We supply radio gear to a large maker of model cars and aircraft, which reopens our prices every year. We need a standard-size digital brushless RC servo for its better kits.

1. Volume is 10,000 a year. It is a middle-priced product: money may go into strength and life, but piece cost must stand up in the yearly talks.
2. At 7.4 V it gives 2.16 N·m for at least a second (2.2 kg on a 100 mm arm), and holds 0.65 N·m indefinitely. Full load reaches the output through a pushrod 20 mm from its axis.
3. Speed is 0.10 s per 60° at 7.4 V, unloaded.
4. It turns 90° each way on command. Even with a fault it may not swing past 120° each way.
5. Free play at the output is at most 1.5°.
6. It drops into a 41 × 20.5 mm panel cut-out and takes four screws on 49 × 10 mm, through 4.5 mm holes for rubber grommets. Limits: 30 mm below the panel's face, 20 mm above it, 60 mm overall length.
7. The output axis lies 10.4 mm from the middle of the screw pattern. It carries our customer's horns: 25-tooth spline, 5.92 mm outside, M3 centre screw.
8. Supply is 6 to 7.4 V from the receiver, never more than 5 A (37 W). The lead is 300 mm long with a three-pole receiver plug at 2.54 mm pitch.
9. Mass is at most 75 g with lead.
10. A jammed linkage must not burn it out.
11. Use is dry, with engine and track vibration. No water rating is needed.
12. A hobby shop can change worn gears with hand tools.

---

**What the numbers ask for**

The output needs 2.16 N·m and 600°/s, which is 100 rpm. A pushrod at 20 mm pulls with 2.16 / 0.020 = 108 N, sideways on the spline. The cut-out allows a body of 40 × 20 mm. With 1.2 mm walls the room inside is 37.6 × 17.6 mm, and everything has to share it.

**1. The motor stands upright beside the sensor**

A bought brushless motor, 17 mm diameter and 18 mm long, gives 20 mN·m stalled at 5.2 A and turns at 18,200 rpm unloaded. Lying down it would fit the width, but the drive would then have to turn through 90° by a bevel or crown gear. Upright, all shafts are parallel and every mesh is a plain spur. It also leaves about 18 mm of length for a potentiometer directly under the output.

**2. Four meshes on two pins**

18,200 / 100 asks for about 182:1. Three equal meshes would need 5.7:1 each. With the 11-tooth, module 0.4 pinion that the last mesh needs, the wheel would have 62 teeth and be 25 mm across, in a 17.6 mm room. Four meshes fit: 10:45, 12:43, 10:31 and 11:40, together 181.8:1. The first two are module 0.3, the last two 0.4.

Gears 1 and 3 share the centre pin. Gear 2 turns on an outer pin directly above the motor shaft. A moulded hood covers the motor pinion and carries that pin, so wheel 2 is a hat that passes over the hood.

Torque at stall, at about 0.89 efficiency per mesh:

| Axis | Needed |
|---|---|
| Output | 2.16 N·m |
| Gear 3 | 0.67 N·m |
| Gear 2 | 0.24 N·m |
| Gear 1 | 0.077 N·m |

At the 5 A limit the motor gives 20 × 5 / 5.2 = 19.23 mN·m. Times 181.8 × 0.62, that is 2.17 N·m at the output. There is almost no margin.

**3. Hard teeth where the force is**

The last mesh carries 2.16 / 0.008 = 270 N on about 3.9 mm of face. I estimate 790 MPa in the output gear's tooth roots, so that gear, wheel 3 and the three steel pinions are case-hardened 16MnCr5. Wheels 1 and 2 are pushed with about 40 N at most and stay in 42CrMo4. The motor pinion sees 13 N and is brass.

Each steel pinion's teeth run on, shortened, as a spigot pressed into a broached hole in its wheel. The teeth carry the torque, so the joint doesn't rely on friction.

**4. Two ball bearings hold the output against the pushrod**

Both are MR126, 6 × 12 × 3 mm, with centres 9.4 mm apart. The lower one sits inside the gear's hub, on a hollow post. The mesh pushes with 287 N (270 / cos 20°), 2.35 mm above the lower bearing's middle. The horn pulls 5.4 mm above the upper one's.

- Lower: 287 × 7.05 / 9.4 + 108 × 5.4 / 9.4 = 277 N at worst.
- Upper: 287 × 2.35 / 9.4 + 108 × 14.8 / 9.4 = 242 N.

The static rating is about 295 N. The fixed rings are pressed onto crush ribs. The turning rings slide on the gear with 0.005 mm of play, so the gear lifts out by hand.

The gear pins are hardened 2 mm dowels. Brass bushes spread their load at three of the four ends; the outer pin's lower end is pressed into the hood.

**5. Sensing the angle, stopping the swing**

A 5 kΩ potentiometer with 220° of travel knows the angle at power-up and needs one analogue input. Its shaft rises through the hollow post into an acetal coupling in the output gear. Crush ribs take up the play, and a cut-off corner lets the coupling go in one way only. A lug on the gear meets two ribs in the cover at 105° each way, inside the sensor's range.

**6. A case in three layers**

The motor's heat has to leave through the case. Winding resistance is 7.4 / 5.2 = 1.4 Ω. Holding 0.65 N·m takes about 1.5 A, or 3.2 W; a stall makes 36 W. A moulded middle would insulate the motor, so the middle is aluminium, with saddles bored to 17.05 mm round the can. It has one section all along, so an extrusion die forms it.

The cover, with the mounting tabs, is PA6-GF30, as are the cap and the gear deck. The deck carries motor, sensor and pins, so one moulding sets most of the gear centres. The cover's rim stands 0.1 mm clear of the aluminium, so the screws always clamp the deck.

**7. Board, current and lead**

The board lies flat in the cap, soldered straight to the motor's eight pins. It drives three half bridges and holds the current to 5 A. At light load it is to advance the motor's timing, to win back the speed that grease drag takes; that isn't in the model yet. After 2 s without a step from the Hall sensors it falls back to 1.6 A, because I estimate that a stalled winding overheats in about 14 s. Under 4.8 V it switches the lower transistors off.

Three 1.3 mm wires leave through a squeezed rubber grommet at the output's end. The sensor's wires are 40 mm long, in a slack turn, so they can be soldered with the board outside the case.

**Making, at 10,000 a year**

- Cover, cap, deck, coupling: injection moulded. The outer pin's seat is reamed afterwards.
- Middle case: extruded, sawn, milled at both ends, bored, tapped, anodised.
- Output gear: metal-injection moulded, since teeth, spline, keyed socket and lug would otherwise take many set-ups. Then tapped, hardened, ground and plated.
- Other gears: turned and hobbed; wheels broached.
- Bushes: turned. Grommet: compression moulded. Label and insulating pad: die-cut. Control board: etched, placed and reflowed.
- Bought: motor, potentiometer, bearings, pins, screws, lead with plug.

**Assembly**

1. Press pinions into wheels and lap their bores. Press the coupling into the output gear and the brass pinion onto the motor.
2. Press bushes, outer pin and bearings into deck and cover, each bearing by its tight ring.
3. Slide gear 1 under the hood and drop in the centre pin.
4. Screw motor and potentiometer under the deck; lower all into the middle case.
5. Add output gear, gear 2 and gear 3. Grease.
6. Fit the cover with two M1.6 screws and threadlocker.
7. Solder the lead and sensor wires, fit grommet and board, solder the motor pins.
8. Fit the cap with four long screws. Set neutral, travel and current limit; stick on the label.

For service, the six screws free the cover. Gear 3, gear 2 and the output gear lift out, in that order. Gear 1 slides out sideways once its pin is drawn, lifted by almost 0.5 mm to pass over the heads of the motor screws.

**Check against the brief**

1. Volume: tooling suits it. Piece cost: not costed; quotes are needed before release.
2. Peak torque: 2.17 N·m on paper with a cold winding, resting on 62% efficiency; to be tested. A full second isn't shown: 5 A takes 7.1 of the 7.4 V, and 10 °C of warming takes the rest, before losses in lead and transistors. A motor with lower winding resistance has to be chosen. Holding 0.65 N·m: takes 1.5 of the 1.6 A allowed, which a thermistor lowers further; the winding's steady temperature has to be worked out, then tested.
3. Speed: 18,200 / 181.8 = 100 rpm, 0.10 s per 60°, with nothing left for grease drag, so at plain timing a greased servo misses it. The firmware is therefore to advance the motor's timing at light load to win the drag back, since a lower ratio would cost peak torque; how far, and at what extra current, is to be tested, and until then the speed counts as missed. If it falls short, the motor must be a faster one. That gives less torque per ampere, so for peak torque its winding must take more than 5 A, at a resistance low enough to keep the supply within 5 A, and the current limit must be changed to allow it.
4. Travel: 90° each way is met, with stops at 105°. The 120° limit rests on them: whether stops and teeth survive a hit at full speed is to be worked out from the rotor's energy, then tested.
5. Free play: about 0.5° from the teeth, roughly 1° with pins and bores; to be tested.
6. Fit: met. Body 40 × 20 mm in 41 × 20.5; 4.5 mm holes on 49 × 10; 27.2 mm below the panel's face (limit 30), 17.6 above (20), 54.2 long (60). The soft grommet stands 4 mm out at the bottom, so that end is tilted in first.
7. Output: met. Axis 10.4 mm from the pattern's middle; 25 teeth, 5.92 mm outside; M3.
8. Supply and lead: lead met (300 mm, three poles at 2.54 mm). The 5 A limit depends on firmware and is set against an ammeter on each servo; to be tested.
9. Mass: 68 g by estimate against 75 g; not shown until a servo is weighed with its lead.
10. Jam: to be tested; it depends on firmware.
11. Vibration: to be tested. The joints are close but not sealed.
12. Gear change: met for the output gear and gears 1 to 3. Missed for the motor pinion, which is pressed on and comes only with the motor, soldered to the board. Question to the buyer, to be settled before release: may the shop solder in a spare motor with its pinion on? If not, the board needs sockets for the eight pins, which add to the piece cost and must hold under vibration, and the cap must be deeper to make room for them, within the 2.8 mm still free below the panel (30 − 27.2). The sockets' height, and from it the cap's depth, have still to be worked out; the model has neither the sockets nor the deeper cap.

Weak spots:

- The lower bearing has 6% in hand at stall, and only while the pushrod pulls level with the middle of the exposed spline. A ball link 2 mm higher makes it 300 N, over the rating. A 10 mm horn at full torque would overload both bearings. Still to be asked of the buyer: how high do the links sit? If higher, the lower bearing must be a stronger one.
- The centre pin bends at an estimated 1,100 MPa. Its fatigue life is open; if too short, the pin must be thicker.
- There is no brake; without power the output can be pushed round. The brief asks for no hold then.

design.py (build123d, millimetres) builds the pieces and their assembly, and ends with product, the parts list, where each made piece names the folder of its shop programs. Its other words: bodies: what moves as one, the first standing still; joins: how the copies of a body hold; joints: a tree, each at 0 in the pose drawn; stops: copies that meet at the end of a range; couples: gears, screws, belts and cables; cables: drawn only; order: each copy with the way it comes from, and how far; show: about six seconds of the product at work; stands: false if it is held, hung or bolted down; mounted: what a wall, door or bench holds; yearly: how many are made in a year; spec: the ratings, loads, sizes and flows of such a product; drives: what moves each axis; tools: tool points with their payload. Part 1 of 2:

FILE: design.py
"""Standard-size digital brushless RC servo: 40 x 20 x 39, 2.16 N m, 0.10 s per 60 degrees at 7.4 V."""
import math
from collections import namedtuple

from build123d import *


# Case
CASE_L, CASE_W, CASE_R, WALL = 40, 20, 1, 1.2
ROOM_L, ROOM_W = CASE_L - 2 * WALL, CASE_W - 2 * WALL
CAP_H, MIDDLE_H = 3.4, 20.2
DECK_Z = CAP_H + MIDDLE_H  # top of the middle case: the datum of all heights in the gear box
DRAFT = 0.6
SLIP, FLOAT = 0.05, 0.25  # play at pilots and thrust faces; end float of each shaft, which the mouldings vary by 0.2 at most
PRESS, LIGHT_PRESS = 0.02, 0.01  # interference on the diameter: spigots and motor pinion; outer pin
BEARING_PLAY = 0.005  # the output gear slides into both its bearings
CRUSH, CRUSH_R = 0.04, 0.3  # moulded ribs that give by this much, and so take up a moulding's scatter
CORNER_X, CORNER_Y = 17.5, 7.5  # case screws
TOP_SCREW_X, TOP_SCREW_Y = -4.2, 8.2
CASE_SCREW_HOLE, TOP_SCREW_HOLE = 2.2, 1.8

# Axes along the case
OUTPUT_X = -10.4
CENTRE_X = OUTPUT_X + 10.2
OUTER_X = CENTRE_X + 8.25
MOTOR_X = OUTER_X  # under the outer pin
TRAVEL = 105  # each way to the stops

# Gear cover, outside
ROOF, PLATFORM, EDGE_R, BLEND_R = 13.3, 15, 0.3, 0.2
SEAM = 0.1  # the rim stands clear of the middle case, so that the screws always clamp the deck
PLATFORM_W, BEVEL_TOP_X, BEVEL_FOOT_X, BEVEL_R = 18.3, 15.6, 17.7, 0.8
BOSS_D, BOSS_TOP, RING_D, RING_TOP, SHAFT_HOLE_D = 14.7, 16.3, 10.5, 17.4, 6.3
GROOVE_X, GROOVE_W, GROOVE_DEPTH, TONGUE_R = 1.5, 0.9, 0.35, 2.8
LABEL_X, LABEL_L, LABEL_W, LABEL_R, LABEL_T, LABEL_SINK = 8.9, 10.6, 15.8, 0.5, 0.2, 0.3
TAB_Z, TAB_T, TAB_SPAN, TAB_W = 3.6, 2.6, 54.2, 18.2
MOUNT_PITCH, MOUNT_D, SLOT_W = (49, 10), 4.5, 2.4  # standard servo mounting pattern, for a 41 x 20.5 cut-out
RIB_W, RIB_H, RIB_KNEE_X = 2.2, 1.9, 24.7
NOTCH_R, NOTCH_FLARE = 1.85, 35

# Gear cover, inside
CEILING, POCKET_TOP, POCKET_W, POCKET_END_X = 12.4, 13.5, 15.8, 14.8
SCREW_BOSS_R, BEARING_BOSS_D, BUSH_BOSS_D, NOTCH_BACK_R, WEB, ROOT_R = 1.8, 14.8, 6.2, 3.2, 0.8, 0.25
OUTPUT_ROOM_D, SEAT_RIBS, RECESS_LEAD_IN = 17.2, 12, 0.2
PILOT_D, PILOT_TOP = 1.7, 11
DOWEL_X, DOWEL_Y, DOWEL_D, DOWEL_L, DOWEL_RIB_W = 3.9, 7.4, 1.5, 1.1, 1.9  # two pegs that locate the cover in the deck
STOP_RIB_R, STOP_RIB_BACK, STOP_GAP = (6.15, 9.8), 38, 0.3

# Gears: 20 degree involute spurs, 181.8 : 1 in four meshes
PRESSURE_ANGLE, BACKLASH = 20, 0.015
FAST_BACKLASH, OUTPUT_BACKLASH = 0.045, 0.03  # thinner teeth run free on moulded centres; less so at the output, where they add most play
Gear = namedtuple("Gear", "module teeth shift backlash", defaults=[BACKLASH])
MOTOR_PINION, WHEEL_1 = Gear(0.3, 10, 0.4), Gear(0.3, 45, -0.4, FAST_BACKLASH)
PINION_1, WHEEL_2 = Gear(0.3, 12, 0.5), Gear(0.3, 43, -0.5, FAST_BACKLASH)
PINION_2, WHEEL_3 = Gear(0.4, 10, 0.4), Gear(0.4, 31, -0.27)
PINION_3, OUTPUT_WHEEL = Gear(0.4, 11, 0.4), Gear(0.4, 40, -0.4, OUTPUT_BACKLASH)
TOOTH_ROOT_R = 0.15  # moulded into the output gear; the other gears take theirs from the hob
FACE_1, FACE_2, FACE_3, OUTPUT_FACE = 1, 1.4, 2.4, 4
GEAR_GAP = 0.5  # between teeth that pass over each other: twice the end float
COLLAR_D, THRUST_HUB = 3, 0.2  # the first pinion ends in a plain collar; the third stands proud of its wheel
MOTOR_PINION_L = 2
PINION_GUIDE_D, PINION_GUIDE_L = 1.6, 0.85  # starts the motor pinion on its shaft and keeps the pressing force low
# a pinion's teeth run on, shortened, as a spigot in its wheel's broached hole, whose drilled pilot clears their root fillets
Spigot = namedtuple("Spigot", "d length pilot")
HAT_D, HAT_BORE, HAT_H, HAT_WEB, HAT_CHAMFER = 9.4, 7.6, 5.2, 2, 0.4
SPIGOT_1, SPIGOT_2, SPIGOT_3 = Spigot(3.8, FACE_1, 3.3), Spigot(4.2, HAT_WEB, 3.5), Spigot(4.6, FACE_3 + THRUST_HUB, 3.9)
SPIGOT_LEAD_IN = 0.15
PIN_D, CENTRE_PIN_L, OUTER_PIN_L, PIN_BORE = 2, 14, 10, 2.02
BUSH_D, BUSH_L, BUSH_FLANGE_D, BUSH_FLANGE_T, BUSH_SEAT = 4, 1.4, 4.8, 0.25, 1.5
BUSH_CHAMFER, BUSH_LEAD_IN = 0.2, 0.15

# Gear deck and the heights of the train
DECK_T, DECK_DROP, DECK_LAP, DECK_R = 1.2, 1.5, 0.3, 0.5
DECK_L, DECK_W = ROOM_L + 2 * DECK_LAP, ROOM_W + 2 * DECK_LAP  # it lies on the rim of the middle case
GATE_NOTCH = (0.8, 4)
NECK_W = 17  # beside the output, case and cover close in to this, and grip the deck by 0.6 a side
DECK_RIB, DECK_RIB_X, DECK_RIB_GAP, MOTOR_SCREW_SINK, MOTOR_SCREW_SEAT_D = 1.6, 2.2, 0.3, 0.6, 3.4
PEG_D, PEG_L, MOTOR_PEG_X, POT_PEG_X = 1.2, 0.8, 3.5, -4.4  # from their axes: motor and potentiometer go on one way only
GEAR_1_Z = DECK_T + BUSH_FLANGE_T + SLIP
WHEEL_2_Z = GEAR_1_Z + FACE_1 + GEAR_GAP
PINION_1_L = FACE_1 + FACE_2 + 2 * GEAR_GAP
GEAR_3_Z = GEAR_1_Z + PINION_1_L + SLIP
PINION_2_Z = WHEEL_2_Z + HAT_H - HAT_WEB
TRAIN_TOP = CEILING - BUSH_FLANGE_T - FLOAT  # of gears 2 and 3 when they lie on their lower thrust faces
PINION_2_L, PINION_3_L = TRAIN_TOP + SLIP - PINION_2_Z, TRAIN_TOP + 2 * SLIP - GEAR_3_Z
WHEEL_3_Z = GEAR_3_Z + PINION_3_L - SPIGOT_3.length
MOTOR_PINION_Z, OUTPUT_Z = 0.7, 3
HOOD_D, HOOD_TOP, HOOD_CEILING, HOOD_ROOM_D, PIN_BOSS_D = 7, 4.2, 3, 4.8, 4.4
WINDOW_X = CENTRE_X + 7.2
PIN_BOSS_TOP = PINION_2_Z - SLIP
OUTER_PIN_Z, PIN_CORING_D = 3.7, 1.2
POST_FOOT_W, POST_STEP_D, POST_BORE, POST_TOP, POST_RIBS = 9.6, 7.4, 2.9, OUTPUT_Z + 2.9, 8

# Output gear
SPLINE_D, SPLINE_ROOT_D, SPLINE_TEETH, SPLINE_TIP, SPLINE_L = 5.92, 5.3, 25, 21.2, 5  # 25T standard servo spline
SPLINE_CHAMFER, SPLINE_DRAFT, HORN_SINK_D = 0.45, 0.3, 3.5
HORN_THREAD, HORN_THREAD_L, HORN_DRILL, HORN_DRILL_L = 3, 5.5, 2.5, 6.8  # M3 horn screw
Bearing = namedtuple("Bearing", "bore outside width ring")
BEARING = Bearing(6, 12, 3, 7.7)  # MR126, open, above and below the output gear: 295 N static for 280 at most
HUB_D, HUB_L, TOOTH_CHAMFER = 14.2, 1.85, 0.3  # the hub holds most of the lower bearing below the mesh
SHOULDER_D, RECESS_D, RECESS_L = 6.8, 10.4, 3.3
SOCKET_AF, SOCKET_KEY, SOCKET_L, CORING_D, CORING_L = 4.2, 1.7, 2.9, 2.8, 3.4
LUG_W, LUG_TOP = 1.6, CEILING - FLOAT - STOP_GAP  # stop lug
OUTPUT_L, SHOULDER_L, WHEEL_BACK = SPLINE_TIP - OUTPUT_Z, CEILING - FLOAT - OUTPUT_Z, HUB_L + OUTPUT_FACE

# Motor
MOTOR_D, MOTOR_L, MOTOR_SHAFT_D, MOTOR_PILOT_D, MOTOR_PILOT_H, MOTOR_SCREW_Y = 17, 18, 1.5, 5, 1, 5.5
MOTOR_SEAT_D, HALL_BOARD_T = MOTOR_D + SLIP, 0.8
PHASE_PINS = [(MOTOR_X - 3, y) for y in (-5, 0, 5)]
HALL_PINS = [(MOTOR_X + 5, 1.27 * k) for k in range(-2, 3)]

# Potentiometer and its coupling
POT_SIZE, POT_DROP, POT_EAR_Z, POT_EAR_T, POT_SCREW_Y = (11, 9, 4.5), 2.4, -4, 0.6, 6.5
POT_COLLAR_D, POT_SHAFT_D, POT_FLAT, POT_PITCH, POT_TAG_X, POT_TAG_L = 5, 2.5, 0.75, 2.5, -4, 2
POT_SHAFT_Z, COUPLING_D, COUPLING_L = -5.2, 4.5, 2.8

# Middle case
SADDLE_BORE, SADDLE_L, THROAT_W, CHANNEL_D, CORNER_CUT, END_VOID = 16.6, 12.8, 6.6, 2.4, 4, 3.5
REBATE_L, REBATE_W, REBATE_R, REBATE_DEPTH = 29.2, 18, 2, 1.2
TOP_THREAD, TOP_PITCH, TOP_TAP_L, TOP_DRILL, TOP_DRILL_L = 1.6, 0.35, 3.6, 1.25, 4.8
SEAT_LEAD_IN = 0.3
KEY_Y, KEY_R = 3, 0.9  # a bead in the output's end wall, on which the end lip of a reversed cap lands

# Bottom cap
RELIEF, RELIEF_DEPTH, SOLE_R = 4.8, 0.6, 0.5
CAP_FLOOR, SCREW_SEAT_Z, SCREW_SEAT_D, CAP_BLOCK = 1, 2, 3.7, 5.4
LIP_T, LIP_H, LIP_L, END_LIP_L = 0.8, 1, 25, 8.8
LEDGE_X, LEDGE_L, LEDGE_W = 12.6, 2.4, 1.2
PAD_L, PAD_W, PAD_R, PAD_T = 27, 13, 1, 0.5

# Control board
BOARD_Z, BOARD_T, BOARD_W, BOARD_X, BOARD_TONGUE = 2.8, 0.8, 15.8, (-17.4, -14.3, 14.3), 8.6
LEAD_PADS = [(-15.4, y) for y in (-2.2, 0, 2.2)]
POT_PADS = [(-13.2, y) for y in (-2, 0, 2)]
PHASE_HOLE, HALL_HOLE, LEAD_HOLE, POT_HOLE = 1, 0.65, 1, 0.6

# Grommet and the 300 mm lead, which lies coiled behind the case
GROMMET_W, GROMMET_H, GROMMET_RIM, GROMMET_NOSE, GROMMET_SQUEEZE = 6, 2.6, 0.8, 4, 0.4
WIRE_D, SENSOR_WIRE_D, LEAD_Z = 1.3, 0.8, CAP_H - GROMMET_H / 2
LOOP_X, LOOP_Y, LOOP_R, LOOP_Z = -12.6, 4.6, 2.6, (11.2, 7.1)  # the slack turn of the potentiometer's wires
LEAD_BEND_R, COIL_R, COIL_Y, COIL_ANGLE, LEAD_TAIL = 5.5, 14.5, 42, 945, 14
PLUG_SIZE, PLUG_PITCH = (14, 7.9, 2.6), 2.54  # JR receiver plug

BASE = (Align.CENTER, Align.CENTER, Align.MIN)
HANG = (Align.CENTER, Align.CENTER, Align.MAX)
CORNERS = [(a * CORNER_X, b * CORNER_Y) for a in (-1, 1) for b in (-1, 1)]
TOP_SCREWS = [(TOP_SCREW_X, side * TOP_SCREW_Y) for side in (-1, 1)]
MOTOR_SCREWS = [(MOTOR_X, side * MOTOR_SCREW_Y) for side in (-1, 1)]
POT_SCREWS = [(OUTPUT_X, side * POT_SCREW_Y) for side in (-1, 1)]
COVER_BUSHES = [(CENTRE_X, 0), (OUTER_X, 0)]
DOWELS = [(DOWEL_X, side * DOWEL_Y) for side in (-1, 1)]


def level(z):
    return Plane.XY.offset(z)


def taper(height, angle=DRAFT):
    return abs(height) * math.tan(math.radians(angle))


def polar(r, angle, x=0, y=0):
    return (x + r * math.cos(math.radians(angle)), y + r * math.sin(math.radians(angle)))


def top_edges(part):
    return part.faces().sort_by(Axis.Z)[-1].outer_wire().edges()


def bottom_edges(part):
    return part.faces().sort_by(Axis.Z)[0].outer_wire().edges()


def drill_point(d, angle=140):
    return d / 2 / math.tan(math.radians(angle / 2))


def spread(count):
    """Angles evenly round a circle, half a step off the axes."""
    return [(k + 0.5) * 360 / count for k in range(count)]


def crush_ribs(r, angles):
    """Round ribs with their middles at radius r."""
    with BuildSketch() as ribs:
        with Locations(*[polar(r, angle) for angle in angles]):
            Circle(CRUSH_R)
    return ribs.sketch


def tip_d(gear):
    return gear.module * (gear.teeth + 2 + 2 * gear.shift)


def gear_outline(gear, root_r=0):
    """Involute teeth, the first one on +x."""
    alpha = math.radians(PRESSURE_ANGLE)
    pitch = gear.module * gear.teeth / 2
    base, root, tip = pitch * math.cos(alpha), pitch + gear.module * (gear.shift - 1.25), tip_d(gear) / 2
    thickness = gear.module * (math.pi / 2 + 2 * gear.shift * math.tan(alpha)) - gear.backlash

    def flank(r, side):
        roll = math.acos(min(base / r, 1))
        half = thickness / (2 * pitch) + math.tan(alpha) - alpha - math.tan(roll) + roll
        return polar(r, side * math.degrees(half))

    foot = max(base, root)
    with BuildSketch() as tooth:
        with BuildLine():
            for side in (-1, 1):
                Line(flank(root - 0.1, side), flank(foot, side))
                ThreePointArc(flank(foot, side), flank(0.6 * foot + 0.4 * tip, side), flank(tip, side))
            ThreePointArc(flank(tip, -1), (tip, 0), flank(tip, 1))
            Line(flank(root - 0.1, -1), flank(root - 0.1, 1))
        make_face()
    with BuildSketch() as outline:
        Circle(root)
        with PolarLocations(0, gear.teeth):
            add(tooth.sketch)
        if root_r:
            fillet([v for v in outline.vertices() if math.hypot(v.X, v.Y) < root + root_r / 2], root_r)
    return outline.sketch


def spigot_hole(pinion, spigot):
    """The broached hole of a wheel: its pinion's shortened teeth, tight on their tips."""
    with BuildSketch() as hole:
        add(gear_outline(pinion))
        Circle((spigot.d - PRESS) / 2, mode=Mode.INTERSECT)
        Circle(spigot.pilot / 2)
    return hole.sketch


# ---------------------------------------------------------------- case

def tab_rib():
    """The rib along the middle of both tabs, sloping to their tips."""
    foot, toe = TAB_Z + TAB_T, TAB_SPAN / 2 - EDGE_R
    with BuildPart() as rib:
        with BuildSketch(Plane.XZ) as side:
            Polygon((-toe, TAB_Z), (toe, TAB_Z), (toe, foot), (RIB_KNEE_X, foot + RIB_H), (-RIB_KNEE_X, foot + RIB_H), (-toe, foot), align=None)
            fillet(side.vertices().group_by(Axis.Y)[-1], 1)
        extrude(amount=RIB_W / 2, both=True)
        fillet([e for e in rib.edges() if e.center().Z > foot + 0.1 and abs(e.center().Y) > RIB_W / 4], BLEND_R)
    return rib.part


def cover_tabs():
    """Both mounting tabs with their open holes and ribs."""
    with BuildPart() as tabs:
        with BuildSketch(level(TAB_Z)):
            RectangleRounded(TAB_SPAN, TAB_W, CASE_R)
            with GridLocations(*MOUNT_PITCH, 2, 2):
                Circle(MOUNT_D / 2, mode=Mode.SUBTRACT)
            with GridLocations(TAB_SPAN, MOUNT_PITCH[1], 2, 2):
                Rectangle(TAB_SPAN - MOUNT_PITCH[0], SLOT_W, mode=Mode.SUBTRACT)
        extrude(amount=TAB_T)
        draft(tabs.faces().filter_by(Plane.XY, reverse=True), level(TAB_Z), DRAFT)
        fillet(top_edges(tabs), BLEND_R)
        add(tab_rib())
    return tabs.part


def cover_platform():
    """The raised top: round about the output, bevelled at the motor's end, notched for the top screws."""
    half, height = PLATFORM_W / 2, PLATFORM - ROOF
    with BuildPart() as platform:
        with BuildSketch(level(ROOF)):
            with BuildLine():
                Polyline((OUTPUT_X, -half), (CASE_L / 2, -half), (CASE_L / 2, half), (OUTPUT_X, half))
                ThreePointArc((OUTPUT_X, half), (OUTPUT_X - half, 0), (OUTPUT_X, -half))
            make_face()
            for x, y in TOP_SCREWS:
                with Locations(Location((x, y), 0 if y > 0 else 180)):
                    Circle(NOTCH_R, mode=Mode.SUBTRACT)
                    u, v = polar(NOTCH_R, -NOTCH_FLARE)
                    mouth = polar(3, 90 - NOTCH_FLARE, u, v)
                    Polygon((u, v), mouth, (-mouth[0], mouth[1]), (-u, v), align=None, mode=Mode.SUBTRACT)
        extrude(amount=height)
        draft(platform.faces().filter_by(Plane.XY, reverse=True), level(ROOF), 2)
        split(bisect_by=Plane((BEVEL_FOOT_X, 0, ROOF), z_dir=(height, 0, BEVEL_FOOT_X - BEVEL_TOP_X)), keep=Keep.BOTTOM)
        fillet([e for e in platform.edges() if e.center().X > BEVEL_TOP_X and ROOF + 0.1 < e.center().Z < PLATFORM - 0.1], BEVEL_R)
        fillet(top_edges(platform), BLEND_R)
    return platform.part


def drafted(outline, foot, top, angle=DRAFT, top_r=0):
    """An outline drawn out from z = foot to top; a positive angle narrows it upward."""
    with BuildPart() as prism:
        with BuildSketch(level(foot)):
            add(outline)
        extrude(amount=top - foot)
        draft(prism.faces().filter_by(Plane.XY, reverse=True), level(foot), angle)
        if top_r:
            fillet(top_edges(prism), top_r)
    return prism.part


def neck_walls():
    """What the side walls are thicker beside the output."""
    with BuildSketch() as walls:
        with Locations((TOP_SCREW_X, 0)):
            Rectangle(CASE_L / 2, CASE_W, align=(Align.MAX, Align.CENTER))
        Rectangle(2 * CASE_L, NECK_W, mode=Mode.SUBTRACT)
    return walls.sketch


def stop_ribs():
    """Plan of two ribs under the roof, which the output gear's lug meets flat at the ends of the travel."""
    (near, far), end = STOP_RIB_R, 180 - TRAVEL
    corners = [polar(LUG_W, STOP_RIB_BACK), polar(far, STOP_RIB_BACK), *[polar(LUG_W / 2, end - 90, *polar(r, end)) for r in (far, LUG_W)]]
    with BuildSketch() as ribs:
        for side in (-1, 1):
            Polygon(*[(OUTPUT_X + x, side * y) for x, y in corners[::side]], align=None)
        # clear of the upper bearing and of the third wheel
        for x, r in ((OUTPUT_X, near), (CENTRE_X, tip_d(WHEEL_3) / 2 + STOP_GAP)):
            with Locations((x, 0)):
                Circle(r, mode=Mode.SUBTRACT)
    return ribs.sketch


def cover_rooms():
    """The recess that nests the deck, the gear chamber between its bosses, a bay round the output wheel, and two pockets that keep the roof thin."""
    with BuildSketch() as recess:
        RectangleRounded(DECK_L + SLIP, DECK_W + SLIP, DECK_R)
    with BuildSketch() as chamber:
        Rectangle(ROOM_L, ROOM_W)
        add(neck_walls(), mode=Mode.SUBTRACT)
        for x, y in CORNERS:
            with Locations((x + math.copysign(1, x), y + math.copysign(1, y))):
                RectangleRounded(2 * SCREW_BOSS_R + 2, 2 * SCREW_BOSS_R + 2, SCREW_BOSS_R, mode=Mode.SUBTRACT)
        with Locations(*TOP_SCREWS):
            Circle(SCREW_BOSS_R, mode=Mode.SUBTRACT)
        with Locations(*[(x, y + math.copysign(1, y)) for x, y in DOWELS]):
            SlotCenterToCenter(2, DOWEL_RIB_W, rotation=90, mode=Mode.SUBTRACT)
    with BuildSketch() as bay:
        with Locations((OUTPUT_X, 0)):
            Circle(OUTPUT_ROOM_D / 2)
    # the roof stays solid round the upper bearing and over the stop ribs
    with BuildSketch() as pockets:
        with Locations((TOP_SCREW_X, 0)):
            Rectangle(POCKET_END_X - TOP_SCREW_X, POCKET_W, align=(Align.MIN, Align.CENTER))
        with Locations((OUTPUT_X, 0)):
            Circle(BEARING_BOSS_D / 2, mode=Mode.SUBTRACT)
            Rectangle(POCKET_END_X - OUTPUT_X, WEB, align=(Align.MIN, Align.CENTER), mode=Mode.SUBTRACT)
        with Locations(*TOP_SCREWS):
            Circle(NOTCH_BACK_R, mode=Mode.SUBTRACT)
        with Locations(*COVER_BUSHES):
            Circle(BUSH_BOSS_D / 2, mode=Mode.SUBTRACT)
        with Locations(*[(x, y + math.copysign(1, y)) for x, y in DOWELS]):
            SlotCenterToCenter(2, DOWEL_RIB_W + 1, rotation=90, mode=Mode.SUBTRACT)
    with BuildSketch() as lead_in:
        RectangleRounded(DECK_L + SLIP + 2 * RECESS_LEAD_IN, DECK_W + SLIP + 2 * RECESS_LEAD_IN, DECK_R + RECESS_LEAD_IN)
    return [drafted(recess.sketch, 0, DECK_T), drafted(lead_in.sketch, SEAM, SEAM + 2 * RECESS_LEAD_IN, 30),
            drafted(chamber.sketch, DECK_T, CEILING, top_r=ROOT_R), drafted(bay.sketch, DECK_T, CEILING),
            *[drafted(pocket, CEILING, POCKET_TOP, 2) for pocket in pockets.faces()]]


def make_gear_cover():
    with BuildPart() as cover:
        # walls, parted at the underside of the tabs
        with BuildSketch(level(TAB_Z)) as plan:
            RectangleRounded(CASE_L, CASE_W, CASE_R)
        extrude(amount=ROOF - TAB_Z, taper=DRAFT)
        extrude(plan.sketch, SEAM - TAB_Z, taper=DRAFT)
        fillet(top_edges(cover), EDGE_R)
        add(cover_tabs())
        add(cover_platform())
        # stepped boss round the output
        for d, foot, top in ((BOSS_D, PLATFORM, BOSS_TOP), (RING_D, BOSS_TOP, RING_TOP)):
            with Locations((OUTPUT_X, 0, foot)):
                Cone(d / 2, d / 2 - taper(top - foot, 2), top - foot, align=BASE)
            fillet(top_edges(cover), 0.15)
        # groove across the platform, round the tongue
        with BuildSketch(level(PLATFORM)):
            with Locations((GROOVE_X + GROOVE_W, 0)):
                Rectangle(2 * GROOVE_W, CASE_W)
                Circle(TONGUE_R + GROOVE_W)
                Circle(TONGUE_R, mode=Mode.SUBTRACT)
                Rectangle(CASE_W, CASE_W, align=(Align.MIN, Align.CENTER), mode=Mode.SUBTRACT)
        extrude(amount=-GROOVE_DEPTH, mode=Mode.SUBTRACT)
        # label recess
        with BuildSketch(level(PLATFORM)):
            with Locations((LABEL_X, 0)):
                RectangleRounded(LABEL_L + 0.2, LABEL_W + 0.2, 0.6)
        extrude(amount=-LABEL_SINK, mode=Mode.SUBTRACT)
        # gear chamber
        add(cover_rooms(), mode=Mode.SUBTRACT)
        add([drafted(rib, CEILING, OUTPUT_Z + WHEEL_BACK + FLOAT + STOP_GAP, -DRAFT) for rib in stop_ribs().faces()])
        # dowels
        with Locations(*[(x, y, DECK_T) for x, y in DOWELS]):
            Cylinder(DOWEL_D / 2, DOWEL_L, align=HANG)
        chamfer(cover.edges(Select.LAST).group_by(Axis.Z)[0], RECESS_LEAD_IN)
        # seat of the upper bearing, relieved over its inner ring
        seat, shoulder, relief = (BEARING.outside + PRESS) / 2, CEILING + BEARING.width, BEARING.ring / 2 + 0.4
        with BuildSketch(Plane.XZ.shift_origin((OUTPUT_X, 0, 0))):
            Polygon((0, CEILING), (seat + 0.1, CEILING), (seat, CEILING + SEAT_LEAD_IN), (seat, shoulder), (relief, shoulder),
                    (relief, BOSS_TOP - 0.3), (SHAFT_HOLE_D / 2, BOSS_TOP - 0.3), (SHAFT_HOLE_D / 2, RING_TOP), (0, RING_TOP), align=None)
        revolve(axis=Axis((OUTPUT_X, 0, 0), (0, 0, 1)), mode=Mode.SUBTRACT)
        # crush ribs, which grip its outer ring
        with BuildSketch(level(shoulder)):
            with Locations((OUTPUT_X, 0)):
                add(crush_ribs(BEARING.outside / 2 + CRUSH_R - CRUSH, spread(SEAT_RIBS)))
        extrude(amount=SEAT_LEAD_IN - BEARING.width)
        # seats of the pin bushes
        with Locations(*[(x, y, CEILING) for x, y in COVER_BUSHES]):
            Cylinder((BUSH_D - 2 * PRESS) / 2, BUSH_SEAT, align=BASE, mode=Mode.SUBTRACT)
        # cored holes: pilots for the case screws, clearance for the top screws
        with Locations(*[(x, y, DECK_T) for x, y in CORNERS]):
            Cone(PILOT_D / 2, PILOT_D / 2 - taper(PILOT_TOP - DECK_T), PILOT_TOP - DECK_T, align=BASE, mode=Mode.SUBTRACT)
        with Locations(*TOP_SCREWS):
            Cone(TOP_SCREW_HOLE / 2 + taper(ROOF), TOP_SCREW_HOLE / 2, ROOF, align=BASE, mode=Mode.SUBTRACT)
    return cover.part


def make_label():
    with BuildPart() as label:
        with BuildSketch():
            RectangleRounded(LABEL_L, LABEL_W, LABEL_R)
        extrude(amount=LABEL_T)
    return label.part


def middle_profile():
    """The extrusion: two saddles for the motor, four corner channels, two screw bosses and the cap's key."""
    end, flat = ROOM_L / 2, ROOM_W / 2 - CORNER_CUT
    with BuildPart() as void:
        with BuildSketch() as plan:
            Rectangle(ROOM_L, ROOM_W)
            chamfer(plan.vertices(), CORNER_CUT)
            add(neck_walls(), mode=Mode.SUBTRACT)
            with Locations((MOTOR_X, 0)):
                Circle(MOTOR_D / 2 + WALL, mode=Mode.SUBTRACT)
                Rectangle(SADDLE_L, CASE_W, mode=Mode.SUBTRACT)
                Rectangle(CASE_L / 2, CASE_W, align=(Align.MIN, Align.CENTER), mode=Mode.SUBTRACT)
                Circle(SADDLE_BORE / 2)
                Rectangle(MOTOR_D, THROAT_W, align=(Align.MAX, Align.CENTER))
            Polygon((end, -flat), (end, flat), (end - END_VOID, flat + END_VOID), (MOTOR_X, 0), (end - END_VOID, -flat - END_VOID), align=None)
            with Locations(*[(x, y + math.copysign(1, y)) for x, y in TOP_SCREWS]):
                SlotCenterToCenter(2, 2 * SCREW_BOSS_R, rotation=90, mode=Mode.SUBTRACT)
            for x, y in CORNERS:
                SlotCenterPoint((x - math.copysign(0.4, x), y - math.copysign(0.4, y)), (x, y), CHANNEL_D)
            with Locations((-end, KEY_Y)):
                Circle(KEY_R, mode=Mode.SUBTRACT)
        extrude(amount=MIDDLE_H)
        fillet([e for e in void.edges().filter_by(Axis.Z) if is_corner(void.part, e)], 0.4)
    with BuildPart() as profile:
        with BuildSketch():
            RectangleRounded(CASE_L, CASE_W, CASE_R)
        extrude(amount=MIDDLE_H)
        add(void.part, mode=Mode.SUBTRACT)
    return profile.part


def is_corner(part, edge):
    """True where two faces meet at an angle."""
    normals = [f.normal_at(edge.center()) for f in part.faces() if edge in f.edges()]
    return len(normals) == 2 and normals[0].cross(normals[1]).length > 0.1


def make_middle_case():
    with BuildPart() as case:
        add(middle_profile())
        # motor seat, bored through the saddles
        with Locations((MOTOR_X, 0, 0)):
            Cylinder(MOTOR_SEAT_D / 2, MIDDLE_H, align=BASE, mode=Mode.SUBTRACT)
        with Locations((MOTOR_X, 0, MIDDLE_H)):
            Cone(MOTOR_SEAT_D / 2, MOTOR_SEAT_D / 2 + SEAT_LEAD_IN, SEAT_LEAD_IN, align=HANG, mode=Mode.SUBTRACT)
        # rebate for the cap's lips and the board
        with BuildSketch():
            RectangleRounded(REBATE_L, REBATE_W, REBATE_R)
        extrude(amount=REBATE_DEPTH, mode=Mode.SUBTRACT)
        # M1.6 threads for the top screws
        with Locations(*[(x, y, MIDDLE_H) for x, y in TOP_SCREWS]):
            Cylinder(TOP_THREAD / 2, TOP_TAP_L, align=HANG, mode=Mode.SUBTRACT)
            Cylinder(TOP_DRILL / 2, TOP_DRILL_L, align=HANG, mode=Mode.SUBTRACT)
    return case.part


def cap_sole():
    """It leaves a relief at each corner, and its edges along the sides and ends are rounded."""
    inset = taper(CAP_H - RELIEF_DEPTH)
    with BuildPart() as sole:
        Box(CASE_L - 2 * inset, CASE_W - 2 * inset, RELIEF_DEPTH + SOLE_R, align=BASE)
        fillet(bottom_edges(sole), SOLE_R)
        with BuildSketch():
            with GridLocations(CASE_L, CASE_W, 2, 2):
                RectangleRounded(2 * RELIEF, 2 * RELIEF, RELIEF - CASE_L / 2 + CORNER_X)
        extrude(amount=CAP_H, mode=Mode.SUBTRACT)
    return sole.part


def make_bottom_cap():
    inner_l, inner_w = ROOM_L - 4 * SLIP - 2 * LIP_T, REBATE_W - 2 * SLIP - 2 * LIP_T
    with BuildPart() as cap:
        with BuildSketch(level(CAP_H)):
            RectangleRounded(CASE_L, CASE_W, CASE_R)
        extrude(amount=RELIEF_DEPTH - CAP_H, taper=DRAFT)
        fillet(bottom_edges(cap), 0.4)
        add(cap_sole())
        # lips that enter the middle case
        with BuildSketch(level(CAP_H)):
            with GridLocations(0, inner_w + LIP_T, 1, 2):
                Rectangle(LIP_L, LIP_T)
            with Locations(((inner_l + LIP_T) / 2, 0)):
                Rectangle(LIP_T, END_LIP_L)
        extrude(amount=LIP_H)
        chamfer([e for f in cap.faces().group_by(Axis.Z)[-1] for e in f.edges()], 0.2)
        # tray between the corner blocks
        with BuildSketch(level(CAP_FLOOR)):
            Rectangle(inner_l, inner_w)
            with GridLocations(CASE_L, CASE_W, 2, 2):
                RectangleRounded(2 * CAP_BLOCK, 2 * CAP_BLOCK, CAP_BLOCK - CASE_L / 2 + CORNER_X, mode=Mode.SUBTRACT)
        extrude(amount=CAP_H - CAP_FLOOR, mode=Mode.SUBTRACT)
        fillet(cap.faces(Select.LAST).filter_by(Plane.XY).sort_by(Axis.Z)[0].edges(), ROOT_R)
        # notch for the grommet, and room for its inner rim
        with BuildSketch(level(CAP_H - GROMMET_H)):
            with Locations((-CASE_L / 2, 0)):
                Rectangle(2 * WALL, GROMMET_W)
            with Locations((-ROOM_L / 2, 0)):
                Rectangle(WALL, GROMMET_W + 2 * GROMMET_RIM + 0.4, align=(Align.MIN, Align.CENTER))
        extrude(amount=GROMMET_H, mode=Mode.SUBTRACT)
        # ledges under the board
        with BuildSketch(level(CAP_FLOOR)):
            with GridLocations(2 * LEDGE_X, inner_w - LEDGE_W, 2, 2):
                Rectangle(LEDGE_L, LEDGE_W)
        extrude(amount=BOARD_Z - CAP_FLOOR)
        # sunk seats of the case screws
        with Locations(*CORNERS):
            Cylinder(SCREW_SEAT_D / 2, SCREW_SEAT_Z, align=BASE, mode=Mode.SUBTRACT)
            Cylinder(CASE_SCREW_HOLE / 2, CAP_H, align=BASE, mode=Mode.SUBTRACT)
    return cap.part


def hood_room():
    """The room round the motor pinion: wider than the pin's boss above it, narrower than the motor's pilot below."""
    height = DECK_DROP + HOOD_CEILING
    with BuildPart() as room:
        with Locations((MOTOR_X, 0, -DECK_DROP)):
            Cone(HOOD_ROOM_D / 2 + taper(height), HOOD_ROOM_D / 2, height, align=BASE)
    return room.part


def hood_plan():
    """Round, and cut back where gear 1 reaches the motor pinion."""
    with BuildSketch() as plan:
        with Locations((OUTER_X, 0)):
            Circle(HOOD_D / 2)
        with Locations((WINDOW_X, 0)):
            Rectangle(HOOD_D, HOOD_D, align=(Align.MAX, Align.CENTER), mode=Mode.SUBTRACT)
    return plan.sketch


def post_ribs():
    """Two ribs across the deck, the way the last mesh pushes, and one to its end."""
    with BuildSketch() as ribs:
        with Locations((OUTPUT_X, 0)):
            with GridLocations(2 * DECK_RIB_X, 0, 2, 1):
                Rectangle(DECK_RIB, NECK_W - DECK_RIB_GAP)
            Rectangle(ROOM_L / 2 - DECK_RIB_GAP + OUTPUT_X, DECK_RIB, align=(Align.MAX, Align.CENTER))
    return ribs.sketch


def post_foot():
    """The block between the ribs in which the post stands."""
    with BuildSketch() as foot:
        with Locations((OUTPUT_X, 0)):
            Rectangle(2 * DECK_RIB_X, POST_FOOT_W)
    return foot.sketch


def post_step():
    """The land under the lower bearing's inner ring, cut back where the first wheel passes."""
    with BuildSketch() as step:
        with Locations((OUTPUT_X, 0)):
            Circle(POST_STEP_D / 2)
        with Locations((OUTPUT_X + BEARING.bore / 2 + SLIP, 0)):
            Rectangle(POST_STEP_D, POST_STEP_D, align=(Align.MIN, Align.CENTER), mode=Mode.SUBTRACT)
    return step.sketch


def make_gear_deck():
    with BuildPart() as deck:
        with BuildSketch():
            RectangleRounded(DECK_L - SLIP, DECK_W - SLIP, DECK_R)
            with Locations(*CORNERS):
                Circle(CASE_SCREW_HOLE / 2, mode=Mode.SUBTRACT)
            # keeps the gate's stub off the cover
            with Locations((DECK_L / 2, 0)):
                Rectangle(*GATE_NOTCH, mode=Mode.SUBTRACT)
            with Locations(*[(x, y + math.copysign(1, y)) for x, y in TOP_SCREWS]):
                SlotCenterToCenter(2, TOP_SCREW_HOLE, rotation=90, mode=Mode.SUBTRACT)
            with Locations(*DOWELS):
                Circle((DOWEL_D + PRESS) / 2, mode=Mode.SUBTRACT)
            # crush ribs centre the output's end in the cover
            with Locations((OUTPUT_X - DECK_RIB_X, 0), (OUTPUT_X + DECK_RIB_X, 0)):
                add(crush_ribs((DECK_W + SLIP + CRUSH) / 2 - CRUSH_R, (90, 270)))
        extrude(amount=DECK_T)
        # motor seat: a ring that pilots in the middle case, a bridge for the screws, the centre bush's boss
        with BuildSketch():
            with Locations((MOTOR_X, 0)):
                Circle(MOTOR_SEAT_D / 2 - SLIP)
                Circle(MOTOR_SEAT_D / 2 - SLIP - WALL, mode=Mode.SUBTRACT)
                Rectangle(3.6, MOTOR_D - WALL)
                Circle(4.4)
            with Locations((CENTRE_X, 0)):
                Circle(BUSH_BOSS_D / 2)
                Rectangle(4.5, 2, align=(Align.MIN, Align.CENTER))
        extrude(amount=-DECK_DROP)
        # ribs above and below the plate, which carry the post's load to the rim
        for rib in post_ribs().faces():
            add([drafted(rib, DECK_T, OUTPUT_Z - DECK_RIB_GAP), drafted(rib, 0, -POT_DROP, -DRAFT)])
        add(drafted(post_foot(), DECK_T, OUTPUT_Z - DECK_RIB_GAP, 5))
        # collar and screw bosses of the potentiometer; the bosses clock the deck in the middle case
        with Locations((OUTPUT_X, 0)):
            Cylinder(POT_COLLAR_D / 2 + 1, POT_DROP, align=HANG)
            Cylinder(POT_COLLAR_D / 2 + SLIP, POT_DROP, align=HANG, mode=Mode.SUBTRACT)
        with Locations(*POT_SCREWS):
            Cylinder(NECK_W / 2 - 2 * SLIP - POT_SCREW_Y, -POT_EAR_Z, align=HANG)
        with Locations(*[(x, y, POT_EAR_Z) for x, y in POT_SCREWS]):
            Cone(0.72, 0.72 - taper(DECK_T - POT_EAR_Z), DECK_T - POT_EAR_Z, align=BASE, mode=Mode.SUBTRACT)
        with Locations((MOTOR_X + MOTOR_PEG_X, 0, -DECK_DROP), (OUTPUT_X + POT_PEG_X, 0, -POT_DROP)):
            Cone(PEG_D / 2 - 0.1, PEG_D / 2, PEG_L, align=HANG)
        # hollow post of the lower bearing, with a step and crush ribs for its inner ring
        add(drafted(post_step(), DECK_T, OUTPUT_Z))
        post = (BEARING.bore - PRESS) / 2
        with BuildSketch(Plane.XZ.shift_origin((OUTPUT_X, 0, 0))):
            Polygon((0, OUTPUT_Z), (post, OUTPUT_Z), (post, POST_TOP - SEAT_LEAD_IN), (post - 0.2, POST_TOP), (0, POST_TOP), align=None)
        revolve(axis=Axis((OUTPUT_X, 0, 0), (0, 0, 1)))
        with BuildSketch(level(OUTPUT_Z)):
            with Locations((OUTPUT_X, 0)):
                add(crush_ribs(BEARING.bore / 2 + CRUSH - CRUSH_R, spread(POST_RIBS)))
        extrude(amount=POST_TOP - SEAT_LEAD_IN - OUTPUT_Z)
        with Locations((OUTPUT_X, 0)):
            Cone(POST_BORE / 2 + taper(POST_TOP), POST_BORE / 2, POST_TOP, align=BASE, mode=Mode.SUBTRACT)
        # hood over the motor pinion, which carries the outer pin
        add(drafted(hood_plan(), DECK_T, HOOD_TOP, 2))
        with Locations((OUTER_X, 0, HOOD_CEILING)):
            Cone(PIN_BOSS_D / 2 + 0.1, PIN_BOSS_D / 2, PIN_BOSS_TOP - HOOD_CEILING, align=BASE)
        # seat of the outer pin, reamed after moulding, and the coring through its floor
        seat = (PIN_D - LIGHT_PRESS) / 2
        with BuildSketch(Plane.XZ.shift_origin((OUTER_X, 0, 0))):
            Polygon((0, HOOD_CEILING), (PIN_CORING_D / 2, HOOD_CEILING), (PIN_CORING_D / 2, OUTER_PIN_Z - 0.1), (seat, OUTER_PIN_Z + 0.1),
                    (seat, PIN_BOSS_TOP - 0.2), (seat + 0.2, PIN_BOSS_TOP), (0, PIN_BOSS_TOP), align=None)
        revolve(axis=Axis((OUTER_X, 0, 0), (0, 0, 1)), mode=Mode.SUBTRACT)
        add(hood_room(), mode=Mode.SUBTRACT)
        # motor pilot, closed all round since it sets the first mesh; motor screws; seat of the centre bush
        with Locations((MOTOR_X, 0, -DECK_DROP)):
            Cylinder((MOTOR_PILOT_D + SLIP) / 2, MOTOR_PILOT_H + 0.1, align=BASE, mode=Mode.SUBTRACT)
        with Locations(*[(x, y, DECK_T) for x, y in MOTOR_SCREWS]):
            Cylinder(TOP_SCREW_HOLE / 2, DECK_T + DECK_DROP, align=HANG, mode=Mode.SUBTRACT)
            Cylinder(MOTOR_SCREW_SEAT_D / 2, MOTOR_SCREW_SINK, align=HANG, mode=Mode.SUBTRACT)
        with Locations((CENTRE_X, 0, DECK_T)):
            Cylinder((BUSH_D - 2 * PRESS) / 2, BUSH_SEAT, align=HANG, mode=Mode.SUBTRACT)
    return deck.part


def make_grommet():
    """The case's outer face is at x = 0, the wires' plane at z = 0. The cap's notch and the middle case squeeze its neck onto the wires."""
    with BuildPart() as grommet:
        with BuildSketch(Plane.YZ):
            Rectangle(GROMMET_W + GROMMET_SQUEEZE, GROMMET_H + GROMMET_SQUEEZE)
        extrude(amount=WALL)
        with BuildSketch(Plane.YZ.offset(WALL), Plane.YZ.offset(-GROMMET_RIM)):
            RectangleRounded(GROMMET_W + 2 * GROMMET_RIM, GROMMET_H + GROMMET_SQUEEZE, 0.5)
        extrude(amount=GROMMET_RIM)
        with BuildSketch(Plane.YZ.offset(-GROMMET_RIM)):
            RectangleRounded(GROMMET_W + 0.6, GROMMET_H + GROMMET_SQUEEZE, 1)
        with BuildSketch(Plane.YZ.offset(-GROMMET_NOSE)):
            RectangleRounded(GROMMET_W - 0.4, GROMMET_H + GROMMET_SQUEEZE, 1.2)
        loft(ruled=True)
        with BuildSketch(Plane.YZ):
            SlotOverall(3 * WIRE_D, WIRE_D)
        extrude(amount=GROMMET_NOSE, both=True, mode=Mode.SUBTRACT)
    return grommet.part


def make_insulating_pad():
    with BuildPart() as pad:
        with BuildSketch():
            RectangleRounded(PAD_L, PAD_W, PAD_R)
        extrude(amount=PAD_T)
    return pad.part


def board_outline():
    tip, shoulder, end = BOARD_X
    with BuildSketch() as outline:
        with Locations((shoulder, 0)):
            Rectangle(end - shoulder, BOARD_W, align=(Align.MIN, Align.CENTER))
            Rectangle(shoulder - tip, BOARD_TONGUE, align=(Align.MAX, Align.CENTER))
        fillet(outline.vertices(), 1.2)
    return outline.sketch


def make_control_board():
    with BuildPart() as board:
        with BuildSketch():
            add(board_outline())
            for places, d in ((PHASE_PINS, PHASE_HOLE), (HALL_PINS, HALL_HOLE), (LEAD_PADS, LEAD_HOLE), (POT_PADS, POT_HOLE)):
                with Locations(*places):
                    Circle(d / 2, mode=Mode.SUBTRACT)
        extrude(amount=BOARD_T)
    return board.part


# ---------------------------------------------------------------- gear train

def pinion(gear, length, spigot, spigot_up=False, collar=0):
    """Teeth all along, turned down to the spigot at one end, and to a plain collar at the other if it has one."""
    r, outside = spigot.d / 2, tip_d(gear)
    cuts = [[(r - SPIGOT_LEAD_IN, 0), (outside, 0), (outside, spigot.length), (r, spigot.length), (r, SPIGOT_LEAD_IN)]]
    if collar:
        cuts.append([(COLLAR_D / 2, length - collar), (outside, length - collar), (outside, length), (COLLAR_D / 2, length)])
    with BuildPart() as part:
        extrude(gear_outline(gear), length)
        for cut in cuts:
            with BuildSketch(Plane.XZ):
                Polygon(*[(x, length - z if spigot_up else z) for x, z in cut], align=None)
            revolve(axis=Axis.Z, mode=Mode.SUBTRACT)
        Cylinder(PIN_BORE / 2, length, align=BASE, mode=Mode.SUBTRACT)
    return part.part


def wheel(gear, face, mate, spigot):
    with BuildPart() as part:
        with BuildSketch():
            add(gear_outline(gear))
            add(spigot_hole(mate, spigot), mode=Mode.SUBTRACT)
        extrude(amount=face)
    return part.part


def make_motor_pinion():
    with BuildPart() as part:
        extrude(gear_outline(MOTOR_PINION), MOTOR_PINION_L)
        Hole((MOTOR_SHAFT_D - PRESS) / 2)
        Cylinder(PINION_GUIDE_D / 2, PINION_GUIDE_L, align=BASE, mode=Mode.SUBTRACT)
    return part.part


def make_first_pinion():
    return pinion(PINION_1, PINION_1_L, SPIGOT_1, collar=GEAR_GAP)


def make_second_pinion():
    return pinion(PINION_2, PINION_2_L, SPIGOT_2)


def make_third_pinion():
    return pinion(PINION_3, PINION_3_L, SPIGOT_3, spigot_up=True)


def make_first_wheel():
    return wheel(WHEEL_1, FACE_1, PINION_1, SPIGOT_1)


def make_second_wheel():
    """Hat-shaped, to pass over the deck's hood."""
    with BuildPart() as hat:
        Cylinder(HAT_D / 2, HAT_H, align=BASE)
        chamfer(top_edges(hat), HAT_CHAMFER)
        extrude(gear_outline(WHEEL_2), FACE_2)
        Cylinder(HAT_BORE / 2, HAT_H - HAT_WEB, align=BASE, mode=Mode.SUBTRACT)
        extrude(spigot_hole(PINION_2, SPIGOT_2), HAT_H, mode=Mode.SUBTRACT)
    return hat.part


def make_third_wheel():
    return wheel(WHEEL_3, FACE_3, PINION_3, SPIGOT_3)


def output_spline():
    """25 serrations, chamfered at the tip. Their slight draft keeps them between 5.95 and 5.90 across."""
    pitch, foot = 360 / SPLINE_TEETH, OUTPUT_L - SPLINE_L
    tooth = ((SPLINE_ROOT_D, -0.42), (SPLINE_D, -0.14), (SPLINE_D, 0.14), (SPLINE_ROOT_D, 0.42))
    with BuildPart() as spline:
        with BuildSketch(level(foot)):
            Polygon(*[polar(d / 2, (k + share) * pitch) for k in range(SPLINE_TEETH) for d, share in tooth], align=None)
        extrude(amount=SPLINE_L)
        draft(spline.faces().filter_by(Plane.XY, reverse=True), level(foot + SPLINE_L / 2), SPLINE_DRAFT)
        with BuildSketch(Plane.XZ):
            Polygon((SPLINE_D / 2 - SPLINE_CHAMFER, OUTPUT_L), (SPLINE_D / 2 + SPLINE_CHAMFER, OUTPUT_L - 2 * SPLINE_CHAMFER),
                    (SPLINE_D / 2 + SPLINE_CHAMFER, OUTPUT_L), align=None)
        revolve(axis=Axis.Z, mode=Mode.SUBTRACT)
    return spline.part


def keyed_hexagon():
    """One corner is cut off, opposite the stop lug, so that the coupling goes into the output gear one way only."""
    with BuildSketch() as hexagon:
        RegularPolygon(SOCKET_AF / 2, 6, major_radius=False)
        with Locations((SOCKET_KEY, 0)):
            Rectangle(SOCKET_AF, SOCKET_AF, align=(Align.MIN, Align.CENTER), mode=Mode.SUBTRACT)
    return hexagon.sketch


def output_socket():
    """Socket for the coupling, and the coring behind it."""
    with BuildPart() as socket:
        add(drafted(keyed_hexagon(), RECESS_L, RECESS_L + SOCKET_L, SPLINE_DRAFT))
        with Locations((0, 0, RECESS_L + SOCKET_L)):
            Cone(CORING_D / 2, CORING_D / 2 - taper(CORING_L, 5), CORING_L, align=BASE)
    return socket.part


def output_wheel():
    """The wheel on its hub, the lower ends of its teeth chamfered, with the shoulder and the stop lug on its back."""
    tip = tip_d(OUTPUT_WHEEL) / 2
    with BuildSketch() as lug:
        Rectangle(tip, LUG_W, align=(Align.MAX, Align.CENTER))
        Circle(tip, mode=Mode.INTERSECT)
    with BuildPart() as part:
        with BuildSketch(level(HUB_L)):
            add(gear_outline(OUTPUT_WHEEL, TOOTH_ROOT_R))
        extrude(amount=OUTPUT_FACE)
        with BuildSketch(Plane.XZ):
            Polygon((tip - TOOTH_CHAMFER, HUB_L), (tip + TOOTH_CHAMFER, HUB_L), (tip + TOOTH_CHAMFER, HUB_L + 2 * TOOTH_CHAMFER), align=None)
        revolve(axis=Axis.Z, mode=Mode.SUBTRACT)
        Cone(HUB_D / 2, HUB_D / 2 + taper(HUB_L), HUB_L, align=BASE)
        add(drafted(lug.sketch, WHEEL_BACK, LUG_TOP - OUTPUT_Z))
        with Locations((0, 0, WHEEL_BACK)):
            Cone(SHOULDER_D / 2 + taper(SHOULDER_L - WHEEL_BACK), SHOULDER_D / 2, SHOULDER_L - WHEEL_BACK, align=BASE)
    return part.part


def make_output_gear():
    journal, seat = (BEARING.bore - BEARING_PLAY) / 2, (BEARING.outside + BEARING_PLAY) / 2
    with BuildPart() as gear:
        add(output_wheel())
        # journal of the upper bearing
        with Locations((0, 0, SHOULDER_L)):
            Cylinder(journal, OUTPUT_L - SPLINE_L - SHOULDER_L, align=BASE)
        add(output_spline())
        # seat of the lower bearing, relieved over its inner ring
        with BuildSketch(Plane.XZ):
            Polygon((0, 0), (seat + 0.2, 0), (seat, 0.2), (seat, BEARING.width), (RECESS_D / 2, BEARING.width),
                    (RECESS_D / 2, RECESS_L), (0, RECESS_L), align=None)
        revolve(axis=Axis.Z, mode=Mode.SUBTRACT)
        add(output_socket(), mode=Mode.SUBTRACT)
        # countersunk M3 thread for the horn screw
        end, thread, sink = OUTPUT_L - HORN_DRILL_L, OUTPUT_L - HORN_THREAD_L, OUTPUT_L - (HORN_SINK_D - HORN_THREAD) / 2
        with BuildSketch(Plane.XZ):
            Polygon((0, end - drill_point(HORN_DRILL, 118)), (HORN_DRILL / 2, end), (HORN_DRILL / 2, thread), (HORN_THREAD / 2, thread),
                    (HORN_THREAD / 2, sink), (HORN_SINK_D / 2, OUTPUT_L), (0, OUTPUT_L), align=None)
        revolve(axis=Axis.Z, mode=Mode.SUBTRACT)
    return gear.part


def make_pin_bush():
    """The flange's seating face is at z = 0, the body below it. Its straight knurl is not drawn"""
    with BuildPart() as bush:
        Cylinder(BUSH_D / 2, BUSH_L, align=HANG)
        chamfer(bottom_edges(bush), BUSH_CHAMFER)
        Cylinder(BUSH_FLANGE_D / 2, BUSH_FLANGE_T, align=BASE)
        Hole(PIN_BORE / 2)
        with Locations((0, 0, BUSH_FLANGE_T)):
            Cone(PIN_BORE / 2, PIN_BORE / 2 + BUSH_LEAD_IN, BUSH_LEAD_IN, align=HANG, mode=Mode.SUBTRACT)
    return bush.part


def flatted(d):
    """Section of the potentiometer's shaft at its flat."""
    with BuildSketch() as section:
        Circle(d / 2)
        with Locations((POT_FLAT, 0)):
            Rectangle(d, d, align=(Align.MIN, Align.CENTER), mode=Mode.SUBTRACT)
    return section.sketch


def make_sensor_coupling():
    """Crush ribs take all play out of its hexagon and its flatted hole."""
    with BuildPart() as coupling:
        extrude(keyed_hexagon(), COUPLING_L)
        chamfer(top_edges(coupling), 0.3)
        Cylinder(COUPLING_D / 2, COUPLING_L, align=BASE, mode=Mode.INTERSECT)
        extrude(crush_ribs(SOCKET_AF / 2 + CRUSH - CRUSH_R, (90, 150, 210, 270)), COUPLING_L - 0.4)
        extrude(crush_ribs(SOCKET_KEY + CRUSH - CRUSH_R, (0,)), COUPLING_L - 0.4)
        # two ribs on the flat, one opposite
        with BuildSketch():
            add(flatted(POT_SHAFT_D))
            add(crush_ribs(POT_SHAFT_D / 2 + CRUSH_R - CRUSH, (180,)), mode=Mode.SUBTRACT)
            with Locations((POT_FLAT + CRUSH_R - CRUSH, 0)):
                add(crush_ribs(POT_SHAFT_D / 4, (90, 270)), mode=Mode.SUBTRACT)
        extrude(amount=COUPLING_L, mode=Mode.SUBTRACT)
        Cone(POT_SHAFT_D / 2 + 0.2, POT_SHAFT_D / 2 - 0.1, 0.3, align=BASE, mode=Mode.SUBTRACT)
    return coupling.part

# ---------------------------------------------------------------- bought parts

def make_motor_stator():
    """Can with its winding and end plates; the mounting face is at z = 0."""
    with BuildPart() as stator:
        Cylinder(MOTOR_D / 2, MOTOR_L - HALL_BOARD_T, align=HANG)
        chamfer(stator.edges().filter_by(GeomType.CIRCLE), 0.3)
        Cylinder(MOTOR_PILOT_D / 2, MOTOR_PILOT_H, align=BASE)
        Hole(MOTOR_SHAFT_D / 2 + PRESS)
        with Locations((0, 0, -2.5)):
            Cylinder(4.8, MOTOR_L, align=HANG, mode=Mode.SUBTRACT)
        with GridLocations(0, 2 * MOTOR_SCREW_Y, 1, 2):
            Cylinder(1.6 / 2, 2.4, align=HANG, mode=Mode.SUBTRACT)
        with Locations((MOTOR_PEG_X, 0)):
            Cylinder(PEG_D / 2 + 2 * SLIP, PEG_L + 0.2, align=HANG, mode=Mode.SUBTRACT)
    return stator.part


def make_motor_hall_board():
    """Round end board with three Hall sensors, the rear bush and eight pins."""
    with BuildPart() as board:
        with Locations((0, 0, -MOTOR_L)):
            Cylinder(MOTOR_D / 2 - 0.3, HALL_BOARD_T, align=BASE)
            Cylinder(1.5, HALL_BOARD_T + 1.2, align=BASE)
            for places, d in ((PHASE_PINS, PHASE_HOLE - 0.2), (HALL_PINS, HALL_HOLE - 0.2)):
                with Locations(*[(x - MOTOR_X, y) for x, y in places]):
                    Cylinder(d / 2, 1.9, align=HANG)
        chamfer(board.edges().group_by(Axis.Z)[0], 0.15)
        with Locations((0, 0, HALL_BOARD_T - MOTOR_L)):
            with PolarLocations(3.2, 3):
                Box(1.6, 2.9, 1, align=BASE)
            Cylinder(MOTOR_SHAFT_D / 2 + PRESS, 1.2, align=BASE, mode=Mode.SUBTRACT)
            # a pin backs the shaft through this hole while the pinion is pressed on
            Hole(0.5)
    return board.part


def make_motor_rotor():
    """Four-pole magnet on its shaft."""
    with BuildPart() as rotor:
        with Locations((0, 0, HALL_BOARD_T + SLIP - MOTOR_L)):
            Cylinder(MOTOR_SHAFT_D / 2, MOTOR_L - HALL_BOARD_T - SLIP + DECK_DROP + MOTOR_PINION_Z + MOTOR_PINION_L, align=BASE)
        chamfer(top_edges(rotor), 0.15)
        with Locations((0, 0, -2.6)):
            Cylinder(4.5, 13.2, align=HANG)
    return rotor.part


def make_potentiometer():
    """Body with collar, two ears and three tags; the top of the middle case is at z = 0."""
    with BuildPart() as pot:
        with BuildSketch(level(-POT_DROP)):
            RectangleRounded(*POT_SIZE[:2], 1)
        extrude(amount=-POT_SIZE[2])
        with Locations((0, 0, -POT_DROP)):
            Cylinder(POT_COLLAR_D / 2, POT_DROP - 0.1, align=BASE)
        with BuildSketch(level(POT_EAR_Z)):
            SlotCenterToCenter(2 * POT_SCREW_Y, 3.6, rotation=90)
            with GridLocations(0, 2 * POT_SCREW_Y, 1, 2):
                Circle(0.95, mode=Mode.SUBTRACT)
        extrude(amount=-POT_EAR_T)
        Cylinder(POT_SHAFT_D / 2 + PRESS, SLIP - POT_SHAFT_Z, align=HANG, mode=Mode.SUBTRACT)
        with Locations((POT_PEG_X, 0, -POT_DROP)):
            Cylinder(PEG_D / 2 + 2 * SLIP, PEG_L + 0.2, align=HANG, mode=Mode.SUBTRACT)
        with Locations((POT_TAG_X, 0, -POT_DROP - POT_SIZE[2])):
            with GridLocations(0, POT_PITCH, 1, 3):
                Box(0.3, 1, POT_TAG_L, align=HANG)
    return pot.part


def make_potentiometer_shaft():
    flat_z = OUTPUT_Z + RECESS_L
    with BuildPart() as shaft:
        with Locations((0, 0, POT_SHAFT_Z)):
            Cylinder(POT_SHAFT_D / 2, flat_z - POT_SHAFT_Z, align=BASE)
        with BuildSketch(level(flat_z)):
            add(flatted(POT_SHAFT_D))
        extrude(amount=COUPLING_L)
        chamfer(top_edges(shaft), 0.2)
    return shaft.part


def make_inner_ring():
    with BuildPart() as ring:
        Cylinder(BEARING.ring / 2, BEARING.width, align=BASE)
        Hole(BEARING.bore / 2)
        chamfer(ring.edges().filter_by(GeomType.CIRCLE).group_by(SortBy.RADIUS)[0], 0.1)
    return ring.part


def make_outer_ring():
    """One solid with its balls and cage"""
    with BuildPart() as ring:
        Cylinder(BEARING.outside / 2, BEARING.width, align=BASE)
        chamfer(ring.edges().filter_by(GeomType.CIRCLE), 0.1)
        Hole(BEARING.ring / 2 + PRESS)
        with Locations((0, 0, 0), (0, 0, BEARING.width)):
            Cylinder(BEARING.outside / 2 - 0.9, 0.6, mode=Mode.SUBTRACT)
    return ring.part


def make_gear_pin(length):
    with BuildPart() as pin:
        Cylinder(PIN_D / 2, length, align=BASE)
        chamfer(pin.edges().filter_by(GeomType.CIRCLE), 0.15)
    return pin.part


def make_socket_screw(d, length, head_d, key):
    with BuildPart() as screw:
        Cylinder(head_d / 2, d, align=BASE)
        fillet(top_edges(screw), d / 8)
        Cylinder(d / 2, length, align=HANG)
        chamfer(bottom_edges(screw), d / 8)
        with BuildSketch(level(d)):
            RegularPolygon(key / 2, 6, major_radius=False)
        extrude(amount=-0.55 * d, mode=Mode.SUBTRACT)
    return screw.part


def make_pan_screw(d, length, head_d, head_h):
    with BuildPart() as screw:
        Cylinder(head_d / 2, head_h, align=BASE)
        fillet(top_edges(screw), 0.45 * head_h)
        Cylinder(d / 2, length, align=HANG)
        chamfer(bottom_edges(screw), d / 8)
        with BuildSketch(level(head_h)):
            Rectangle(0.55 * head_d, d / 4)
            Rectangle(d / 4, 0.55 * head_d)
        extrude(amount=-0.6 * head_h, mode=Mode.SUBTRACT)
    return screw.part


def make_plug():
    """Three-pole receiver plug, keyed by two bevelled edges; the wires enter at x = 0."""
    length, width, height = PLUG_SIZE
    with BuildPart() as plug:
        Box(length, width, height, align=(Align.MIN, Align.CENTER, Align.MIN))
        chamfer(plug.edges().filter_by(Axis.X).group_by(Axis.Z)[-1], 0.6)
        with GridLocations(0, PLUG_PITCH, 1, 3):
            with Locations((length, 0, height / 2)):
                Box(10, 0.9, 0.9, mode=Mode.SUBTRACT)
            with Locations((length - 5, 0, height)):
                Box(2, 1.4, 0.8, mode=Mode.SUBTRACT)
    return plug.part


# ---------------------------------------------------------------- assembly

def meshed(gear, mate, mate_angle, toward):
    """The angle of a gear that meshes with its mate, which lies toward 0 (+x) or 180 (-x) from it."""
    return (toward + (180 - mate.teeth * (mate_angle - toward - 180)) / gear.teeth) % (360 / gear.teeth)


GEAR_3_ANGLE = meshed(PINION_3, OUTPUT_WHEEL, 0, 180)
GEAR_2_ANGLE = meshed(PINION_2, WHEEL_3, GEAR_3_ANGLE, 180)
GEAR_1_ANGLE = meshed(PINION_1, WHEEL_2, GEAR_2_ANGLE, 0)
MOTOR_ANGLE = meshed(MOTOR_PINION, WHEEL_1, GEAR_1_ANGLE, 180)


def box_at(x, z, angle=0, y=0):
    """A place in the gear box."""
    return Location((x, y, DECK_Z + z), (0, 0, angle))


COIL_X = -CASE_L / 2 - GROMMET_NOSE - LEAD_BEND_R - COIL_R
PLUG_HEADING = COIL_ANGLE + 90
PLUG_AT = polar(LEAD_TAIL, PLUG_HEADING, *polar(COIL_R, COIL_ANGLE, COIL_X, COIL_Y))
FLIP = Rotation(180, 0, 0)
